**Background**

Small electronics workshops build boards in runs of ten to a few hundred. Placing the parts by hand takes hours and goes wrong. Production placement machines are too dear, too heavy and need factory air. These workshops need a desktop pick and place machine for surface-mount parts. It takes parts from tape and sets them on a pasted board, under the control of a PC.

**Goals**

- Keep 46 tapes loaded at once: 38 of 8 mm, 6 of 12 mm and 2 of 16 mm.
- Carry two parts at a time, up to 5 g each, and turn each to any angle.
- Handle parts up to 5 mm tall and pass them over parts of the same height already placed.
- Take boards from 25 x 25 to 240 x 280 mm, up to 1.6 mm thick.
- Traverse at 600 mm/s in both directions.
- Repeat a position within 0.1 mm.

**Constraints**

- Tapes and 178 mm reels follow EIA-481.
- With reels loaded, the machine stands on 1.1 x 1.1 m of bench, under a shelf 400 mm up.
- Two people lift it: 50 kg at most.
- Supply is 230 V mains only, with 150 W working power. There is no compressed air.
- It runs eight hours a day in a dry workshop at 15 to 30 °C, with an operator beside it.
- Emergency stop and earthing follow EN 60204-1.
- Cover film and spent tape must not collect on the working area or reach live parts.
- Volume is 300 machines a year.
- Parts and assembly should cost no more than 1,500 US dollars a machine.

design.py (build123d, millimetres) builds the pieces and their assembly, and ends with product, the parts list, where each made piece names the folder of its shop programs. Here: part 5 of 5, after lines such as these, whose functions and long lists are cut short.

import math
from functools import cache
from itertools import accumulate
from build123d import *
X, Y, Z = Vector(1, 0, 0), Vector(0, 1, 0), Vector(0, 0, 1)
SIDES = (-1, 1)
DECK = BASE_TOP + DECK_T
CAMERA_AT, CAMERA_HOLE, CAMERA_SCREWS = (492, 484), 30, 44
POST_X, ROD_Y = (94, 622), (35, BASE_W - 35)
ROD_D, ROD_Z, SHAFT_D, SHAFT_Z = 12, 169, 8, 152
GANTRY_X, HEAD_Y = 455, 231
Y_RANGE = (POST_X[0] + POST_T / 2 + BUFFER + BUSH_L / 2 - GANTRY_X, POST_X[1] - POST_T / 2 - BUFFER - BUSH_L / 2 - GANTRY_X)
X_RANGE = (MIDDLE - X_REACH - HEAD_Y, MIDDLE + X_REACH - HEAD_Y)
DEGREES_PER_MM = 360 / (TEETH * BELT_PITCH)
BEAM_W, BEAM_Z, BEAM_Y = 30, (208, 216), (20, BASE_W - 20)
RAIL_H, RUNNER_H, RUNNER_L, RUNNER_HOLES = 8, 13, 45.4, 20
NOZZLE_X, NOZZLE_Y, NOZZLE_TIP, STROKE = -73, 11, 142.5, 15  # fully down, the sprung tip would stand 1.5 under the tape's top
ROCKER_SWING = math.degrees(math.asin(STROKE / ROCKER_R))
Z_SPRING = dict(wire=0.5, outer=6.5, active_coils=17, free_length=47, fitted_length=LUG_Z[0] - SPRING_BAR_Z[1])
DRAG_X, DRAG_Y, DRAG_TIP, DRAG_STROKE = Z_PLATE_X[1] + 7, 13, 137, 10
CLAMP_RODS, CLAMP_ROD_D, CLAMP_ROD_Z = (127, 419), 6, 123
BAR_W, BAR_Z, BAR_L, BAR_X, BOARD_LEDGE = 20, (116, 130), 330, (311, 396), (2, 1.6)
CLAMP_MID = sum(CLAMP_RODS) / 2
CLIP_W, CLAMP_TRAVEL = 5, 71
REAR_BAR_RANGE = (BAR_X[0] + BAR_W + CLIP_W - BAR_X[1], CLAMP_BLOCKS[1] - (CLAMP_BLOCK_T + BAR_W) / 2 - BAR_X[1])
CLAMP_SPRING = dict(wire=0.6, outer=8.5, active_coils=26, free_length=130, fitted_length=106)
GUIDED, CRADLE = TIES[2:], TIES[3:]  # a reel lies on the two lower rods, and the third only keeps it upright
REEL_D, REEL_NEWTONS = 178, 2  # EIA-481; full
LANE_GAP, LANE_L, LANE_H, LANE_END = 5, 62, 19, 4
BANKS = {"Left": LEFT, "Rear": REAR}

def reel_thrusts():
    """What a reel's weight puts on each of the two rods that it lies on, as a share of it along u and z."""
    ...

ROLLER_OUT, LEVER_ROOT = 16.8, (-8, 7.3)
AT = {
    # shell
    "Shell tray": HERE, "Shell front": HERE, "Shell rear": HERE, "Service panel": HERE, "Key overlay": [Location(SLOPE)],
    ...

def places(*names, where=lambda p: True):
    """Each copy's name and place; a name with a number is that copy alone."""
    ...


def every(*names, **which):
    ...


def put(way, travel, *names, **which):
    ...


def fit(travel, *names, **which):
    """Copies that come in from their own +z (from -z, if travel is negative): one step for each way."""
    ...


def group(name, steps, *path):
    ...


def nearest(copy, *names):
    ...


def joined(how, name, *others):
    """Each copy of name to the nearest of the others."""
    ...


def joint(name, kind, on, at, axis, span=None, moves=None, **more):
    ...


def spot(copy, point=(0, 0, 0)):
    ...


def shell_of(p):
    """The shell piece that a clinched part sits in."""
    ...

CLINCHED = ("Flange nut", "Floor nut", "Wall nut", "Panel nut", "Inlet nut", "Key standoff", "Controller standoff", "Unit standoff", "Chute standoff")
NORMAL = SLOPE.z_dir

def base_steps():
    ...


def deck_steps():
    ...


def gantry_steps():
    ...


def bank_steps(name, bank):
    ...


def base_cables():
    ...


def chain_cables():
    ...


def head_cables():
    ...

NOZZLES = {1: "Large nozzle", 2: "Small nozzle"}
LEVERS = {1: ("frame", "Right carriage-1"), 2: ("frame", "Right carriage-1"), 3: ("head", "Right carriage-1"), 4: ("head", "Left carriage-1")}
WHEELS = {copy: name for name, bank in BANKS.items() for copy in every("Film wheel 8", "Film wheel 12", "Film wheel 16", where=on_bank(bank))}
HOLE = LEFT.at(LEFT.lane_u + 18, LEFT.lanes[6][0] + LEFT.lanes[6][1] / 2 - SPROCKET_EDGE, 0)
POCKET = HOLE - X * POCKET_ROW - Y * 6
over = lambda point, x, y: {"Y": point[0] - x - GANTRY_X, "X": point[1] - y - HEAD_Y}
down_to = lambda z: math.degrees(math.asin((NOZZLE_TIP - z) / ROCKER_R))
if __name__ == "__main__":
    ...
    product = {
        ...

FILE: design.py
        # Every set screw, and every screw on gantry and head, goes in with medium threadlocker, which no join names
        "joins": [
            ["Shell front-1", "Shell tray-1", "weld"], ["Shell rear-1", "Shell tray-1", "weld"], ["Key overlay-1", "Shell front-1", "glue"], ["Ring light-1", "Camera hood-1", "glue"],
            *[[copy, shell_of(at.position), "press"] for copy, at in places(*CLINCHED).items()], *joined("press", "Head standoff", "Chain bracket"), *joined("press", "Tray nut", "Chain tray"),
            *[[copy, "Key board-1", "solder"] for copy in every("Yellow key", "Green key", "Red key")], ["USB socket-1", "Controller-1", "solder"],
            *joined("press", "Post dowel", "Deck"), *joined("press", "Bearing outer ring", "Front post", "Rear post"), *joined("press", "Ball bush", "Right carriage", "Left carriage"),
            *joined("press", "Clamp bush", "Sprung bar"), *joined("press", "Spring guide", "Spring bar"), *joined("press", "Flanged outer ring", "Left reel plate", "Rear reel plate"),
            *joined("clamp", "Front post", "Y rod"), *joined("clamp", "Rear post", "Y rod"), *joined("clamp", "Spring clip", "Clamp rod"), *joined("clamp", "Spring sleeve", "Clamp rod"), *joined("tie", "Cable tie", "Mast"),
            *joined("clamp", "Guide ring", "Tie rod"), *joined("tie", "Arm tie", "Mast"), *joined("tie", "Y end tie", "Y chain end"), *joined("tie", "X end tie", "X chain end"),
            # The boot is pushed over the inlet, a filter into its valve's port and a nozzle into its O-ring by hand; all pull off again
            ["Inlet boot-1", "Mains inlet-1", "press"], *joined("press", "Air filter", "Valve"), *[[f"{name}-1", f"Nozzle seal-{k}", "press"] for k, name in NOZZLES.items()],
        ],
        "joints": [
            joint("Y", "slide", "frame", (GANTRY_X, ROD_Y[0], ROD_Z), X, Y_RANGE, moves="gantry"),
            joint("X", "slide", "gantry", (GANTRY_X, HEAD_Y, BEAM_Z[0] - RAIL_H / 2), Y, X_RANGE, moves="head"),
            joint("Z", "hinge", "head", spot("Rocker-1"), X, (-ROCKER_SWING, ROCKER_SWING), moves="rocker"),
            *[joint(f"slide {k}", "slide", "head", spot(f"Z runner-{k}"), Z, (-STROKE, 0)) for k in NOZZLES],
            *[joint(f"nozzle {k}", "hinge", f"slide {k}", spot(f"Nozzle holder-{k}"), Z, (-180, 180)) for k in NOZZLES],
            *[joint(f"roller {k}", "hinge", "rocker", spot(f"Roller outer ring-{k}"), X) for k in NOZZLES],
            joint("drag pin", "slide", "head", spot("Drag pin-1"), Z, (-DRAG_STROKE, 0)),
            joint("cross shaft", "hinge", "frame", spot("Coupling-1"), Y),
            *[joint(f"Y idler {k}", "hinge", "frame", spot(f"Stub axle-{k}"), Y) for k in (1, 2)],
            joint("X rotor", "hinge", "gantry", spot("Pulley-5"), Z), joint("X idler", "hinge", "gantry", spot("Idler-1"), Z),
            *[joint(f"{name} {part}", "hinge", "frame", spot(f"{piece}-{k}"), bank.along) for k, (name, bank) in enumerate(BANKS.items(), 1) for part, piece in (("take-up", "Big pulley"), ("rotor", "Small pulley"))],
            # Each film wheel slips between two washers that turn with the shaft, and one spring presses the whole stack.
            *[joint(copy.lower(), "hinge", f"{name} take-up", spot(copy), BANKS[name].along, holds_by=[nearest(copy, "Friction washer"), copy]) for copy, name in WHEELS.items()],
            # These two take boards from 20 to 169 long; for boards up to 270 the clips and sleeves are slid toward the front, which no joint says
            joint("board clamp", "slide", "frame", (BAR_X[0], CLAMP_RODS[0], CLAMP_ROD_Z), X, (-CLAMP_TRAVEL, 0)),
            joint("rear bar", "slide", "frame", (BAR_X[1], CLAMP_RODS[0], CLAMP_ROD_Z), X, REAR_BAR_RANGE, holds_by=["Bar set screw-1", "Clamp rod-1"]),  # and the second screw on the other rod
            *[joint(f"lever {k}", "hinge", on, spot(f"Switch lever-{k}", LEVER_ROOT), AT["Switch lever"][k - 1].z_axis.direction, (-16, 0)) for k, (on, _) in LEVERS.items()],
            joint("stop button", "slide", "frame", spot("Stop button head-1"), NORMAL, (-4, 0)),
            joint("mains switch", "hinge", "frame", spot("Mains rocker-1", (0, 14.5, 0)), Z, (-8, 0)),
        ],
        "stops": [
            *[{"joint": "Y", "at": at, "between": ["Ball bush-1", f"Buffer ring-{k}"]} for at, k in zip(Y_RANGE, (1, 3))],
            *[{"joint": "X", "at": at, "between": [f"X buffer-{k}", f"{side} carriage-1"]} for k, side, at in zip((1, 2), ("Right", "Left"), X_RANGE)],
            *[{"joint": f"slide {k}", "at": at, "between": [f"Z slide-{k}", stop]} for k in NOZZLES for at, stop in ((0, f"Z rail-{k}"), (-STROKE, "Spring bar-1"))],
            *[{"joint": "board clamp", "at": at, "between": copies} for at, copies in ((0, ["Sprung bar-1", "Spring clip-3"]), (-CLAMP_TRAVEL, ["Clamp bush-1", "Spring sleeve-1"]))],
            *[{"joint": "rear bar", "at": at, "between": ["Board bar-1", stop]} for at, stop in zip(REAR_BAR_RANGE, ("Spring clip-3", "Clamp block-3"))],
        ],
        "couples": [
            {"follows": "cross shaft", "drive": "Y", "ratio": DEGREES_PER_MM, "between": ["Pulley-3", "Y belt cap-1"], "belt": "Y belt-1"},
            *[{"follows": f"Y idler {k}", "drive": "cross shaft", "between": [f"Pulley-{k}", f"Pulley-{k + 2}"], "belt": f"Y belt-{k}"} for k in (1, 2)],
            {"follows": "X rotor", "drive": "X", "ratio": -DEGREES_PER_MM, "between": ["Pulley-5", "X belt cap-1"], "belt": "X belt-1"},
            {"follows": "X idler", "drive": "X rotor", "between": ["Idler-1", "Pulley-5"], "belt": "X belt-1"},
            *[{"follows": f"{name} rotor", "drive": f"{name} take-up", "between": [f"Small pulley-{k}", f"Big pulley-{k}"], "belt": f"Take-up belt-{k}"} for k, name in enumerate(BANKS, 1)],
        ],
        "followers": [{"joint": f"slide {k}", "between": [f"Z slide-{k}", f"Roller outer ring-{k}"], "toward": 1} for k in NOZZLES]
        + [{"joint": f"lever {k}", "between": [f"Switch lever-{k}", cam], "toward": 1} for k, (_, cam) in LEVERS.items()],
        "springs": [
            *[{"copy": f"Z spring-{k}", "from": ["head", list(spot(f"Z spring-{k}"))], "to": [f"slide {k}", list(spot(f"Z spring-{k}", (0, 0, Z_SPRING["fitted_length"])))]} for k in NOZZLES],
            *[{"copy": copy, "from": ["frame", list(spot(copy))], "to": ["board clamp", list(spot(copy, (0, 0, CLAMP_SPRING["fitted_length"])))]} for copy in every("Clamp spring")],
        ],
        "slings": [["Y chain-1", "frame", "gantry"], ["X chain-1", "gantry", "head"]],
        "drives": [
            {"joint": "Y", "by": ["Y motor-1", "Y motor shaft-1"], "rated": 200, "peak": 350, "speed": 800},
            {"joint": "X", "by": ["X motor-1", "X motor shaft-1"], "rated": 90, "peak": 150, "speed": 800},
            {"joint": "Z", "by": ["Z motor-1", "Z motor shaft-1"], "rated": 0.2, "peak": 0.26, "speed": 1000},
            *[{"joint": f"nozzle {k}", "by": [f"Nozzle motor-{k}", f"Hollow shaft-{k}"], "rated": 0.012, "peak": 0.016, "speed": 1000} for k in NOZZLES],
            {"joint": "drag pin", "by": ["Solenoid-1", "Plunger-1"], "rated": 3, "peak": 5, "speed": 300},
            *[{"joint": f"{name} take-up", "by": [f"Take-up motor-{k}", f"Take-up motor shaft-{k}"], "rated": 1.6, "peak": 2.1, "speed": 270} for k, name in enumerate(BANKS, 1)],
        ],
        "carries": [{"on": every("Tie rod", where=lambda p: (p - bank.at(u, 0, z)).length < 1), "newtons": REEL_NEWTONS * len(bank.tapes) * share.length, "way": list((bank.out * share.X + Z * share.Y).normalized())}
                    for bank in BANKS.values() for (u, z), share in zip(CRADLE, reel_thrusts())],  # a full reel in each lane
        "tools": [{"on": f"{name}-1", "at": list(spot(f"{name}-1")), "payload_kg": 0.005} for name in NOZZLES.values()],
        # Rails: mains 230 V 1.5 A from the fused, switched inlet to the supply, with an earth stud each for inlet, supply and deck; 24 V 14.6 A from the supply to the controller;
        # drive power 24 V through a 10 A fuse, a soft-start MOSFET and a 16 A relay, fused again at 5 A for the small loads, 2 A for pumps and light and 1.1 A for the head; 12 V 1 A (cameras), 5 V 1 A and 3.3 V from the controller's converters.
        # One contact of the stop button breaks the relay's coil, the other the MOSFET's gate drive. The processor reads the rail back to test both, and switches it on again only at the start key.
        # X and Y motors (4.2 A) and encoders: one closed-loop driver each, with a power and a signal lead from the controller; X by the Y chain, Y through the rear wall.
        # Z motor and take-up motors (1.2 A), nozzle motors (0.6 A): five driver modules on the controller. Solenoid, valves, pumps and ring light: its MOSFET outputs, on drive power; the down camera's light on 12 V.
        # Two cables with keyed, latched plugs run through both chains to the head board: 12 x 0.25 mm2 for Z and nozzle motors, 18 x 0.14 mm2 for solenoid, valves, down camera, fork sensors, X limit switches and vacuum sensors.
        # Y limit switches, stop button and key board: inputs of the controller. Both cameras go to the video module, and that to the USB socket. Each pump has a hose to the valves.
        # Hoses and leads are plugged in the base before the deck goes on, and drawn up through its grommet.
        "cables": base_cables() + chain_cables() + head_cables(),
        "order": [*base_steps(), *group("deck", deck_steps(), Z * 60), *fit(16, "Deck screw"), put(Z, 14, "Deck grommet"),
                  *[step for name, bank in BANKS.items() for step in bank_steps(name, bank)], *gantry_steps()],
        "show": [
            *[step for k, s in enumerate(SIDES, 1) for step in (
                {"move": over(tuple(HOLE), DRAG_X, DRAG_Y), "seconds": 0.7 if k == 1 else 0.2},
                {"move": {"drag pin": -DRAG_STROKE}, "seconds": 0.15},
                {"move": {**over(tuple(HOLE - Y * 4), DRAG_X, DRAG_Y), "Left take-up": 45 * k}, "seconds": 0.2},
                {"move": {"drag pin": 0}, "seconds": 0.15},
                {"move": over(tuple(POCKET), NOZZLE_X, s * NOZZLE_Y), "seconds": 0.2},
                {"move": {"Z": -s * down_to(DECK + LANE_H)}, "seconds": 0.15},
                {"move": {"Z": 0}, "seconds": 0.15})],
            {"move": {**over(CAMERA_AT, NOZZLE_X, NOZZLE_Y), "nozzle 2": -180, "Rear take-up": 90}, "seconds": 0.8},
            {"move": {**over(CAMERA_AT, NOZZLE_X, -NOZZLE_Y), "nozzle 1": 90}, "seconds": 0.3},
            {"move": over((sum(BAR_X) / 2, CLAMP_MID), NOZZLE_X, 0), "seconds": 0.8},
            *[{"move": {"Z": swing}, "seconds": 0.3} for swing in (down_to(BAR_Z[1] + 1), -down_to(BAR_Z[1] + 1), 0)],
            {"move": {"Y": 0, "X": 0}, "seconds": 0.4},
        ],
        "spec": {"grams": 37000, "volts": 230, "watts": 150,
                 "flows": [{"of": "air", "bar": 0.9, "in": list(spot("Large nozzle-1", (0, 0, 1))), "out": list(spot("Air joint-1", (0, 0, 15))), "bore": 1.5}]},
    }
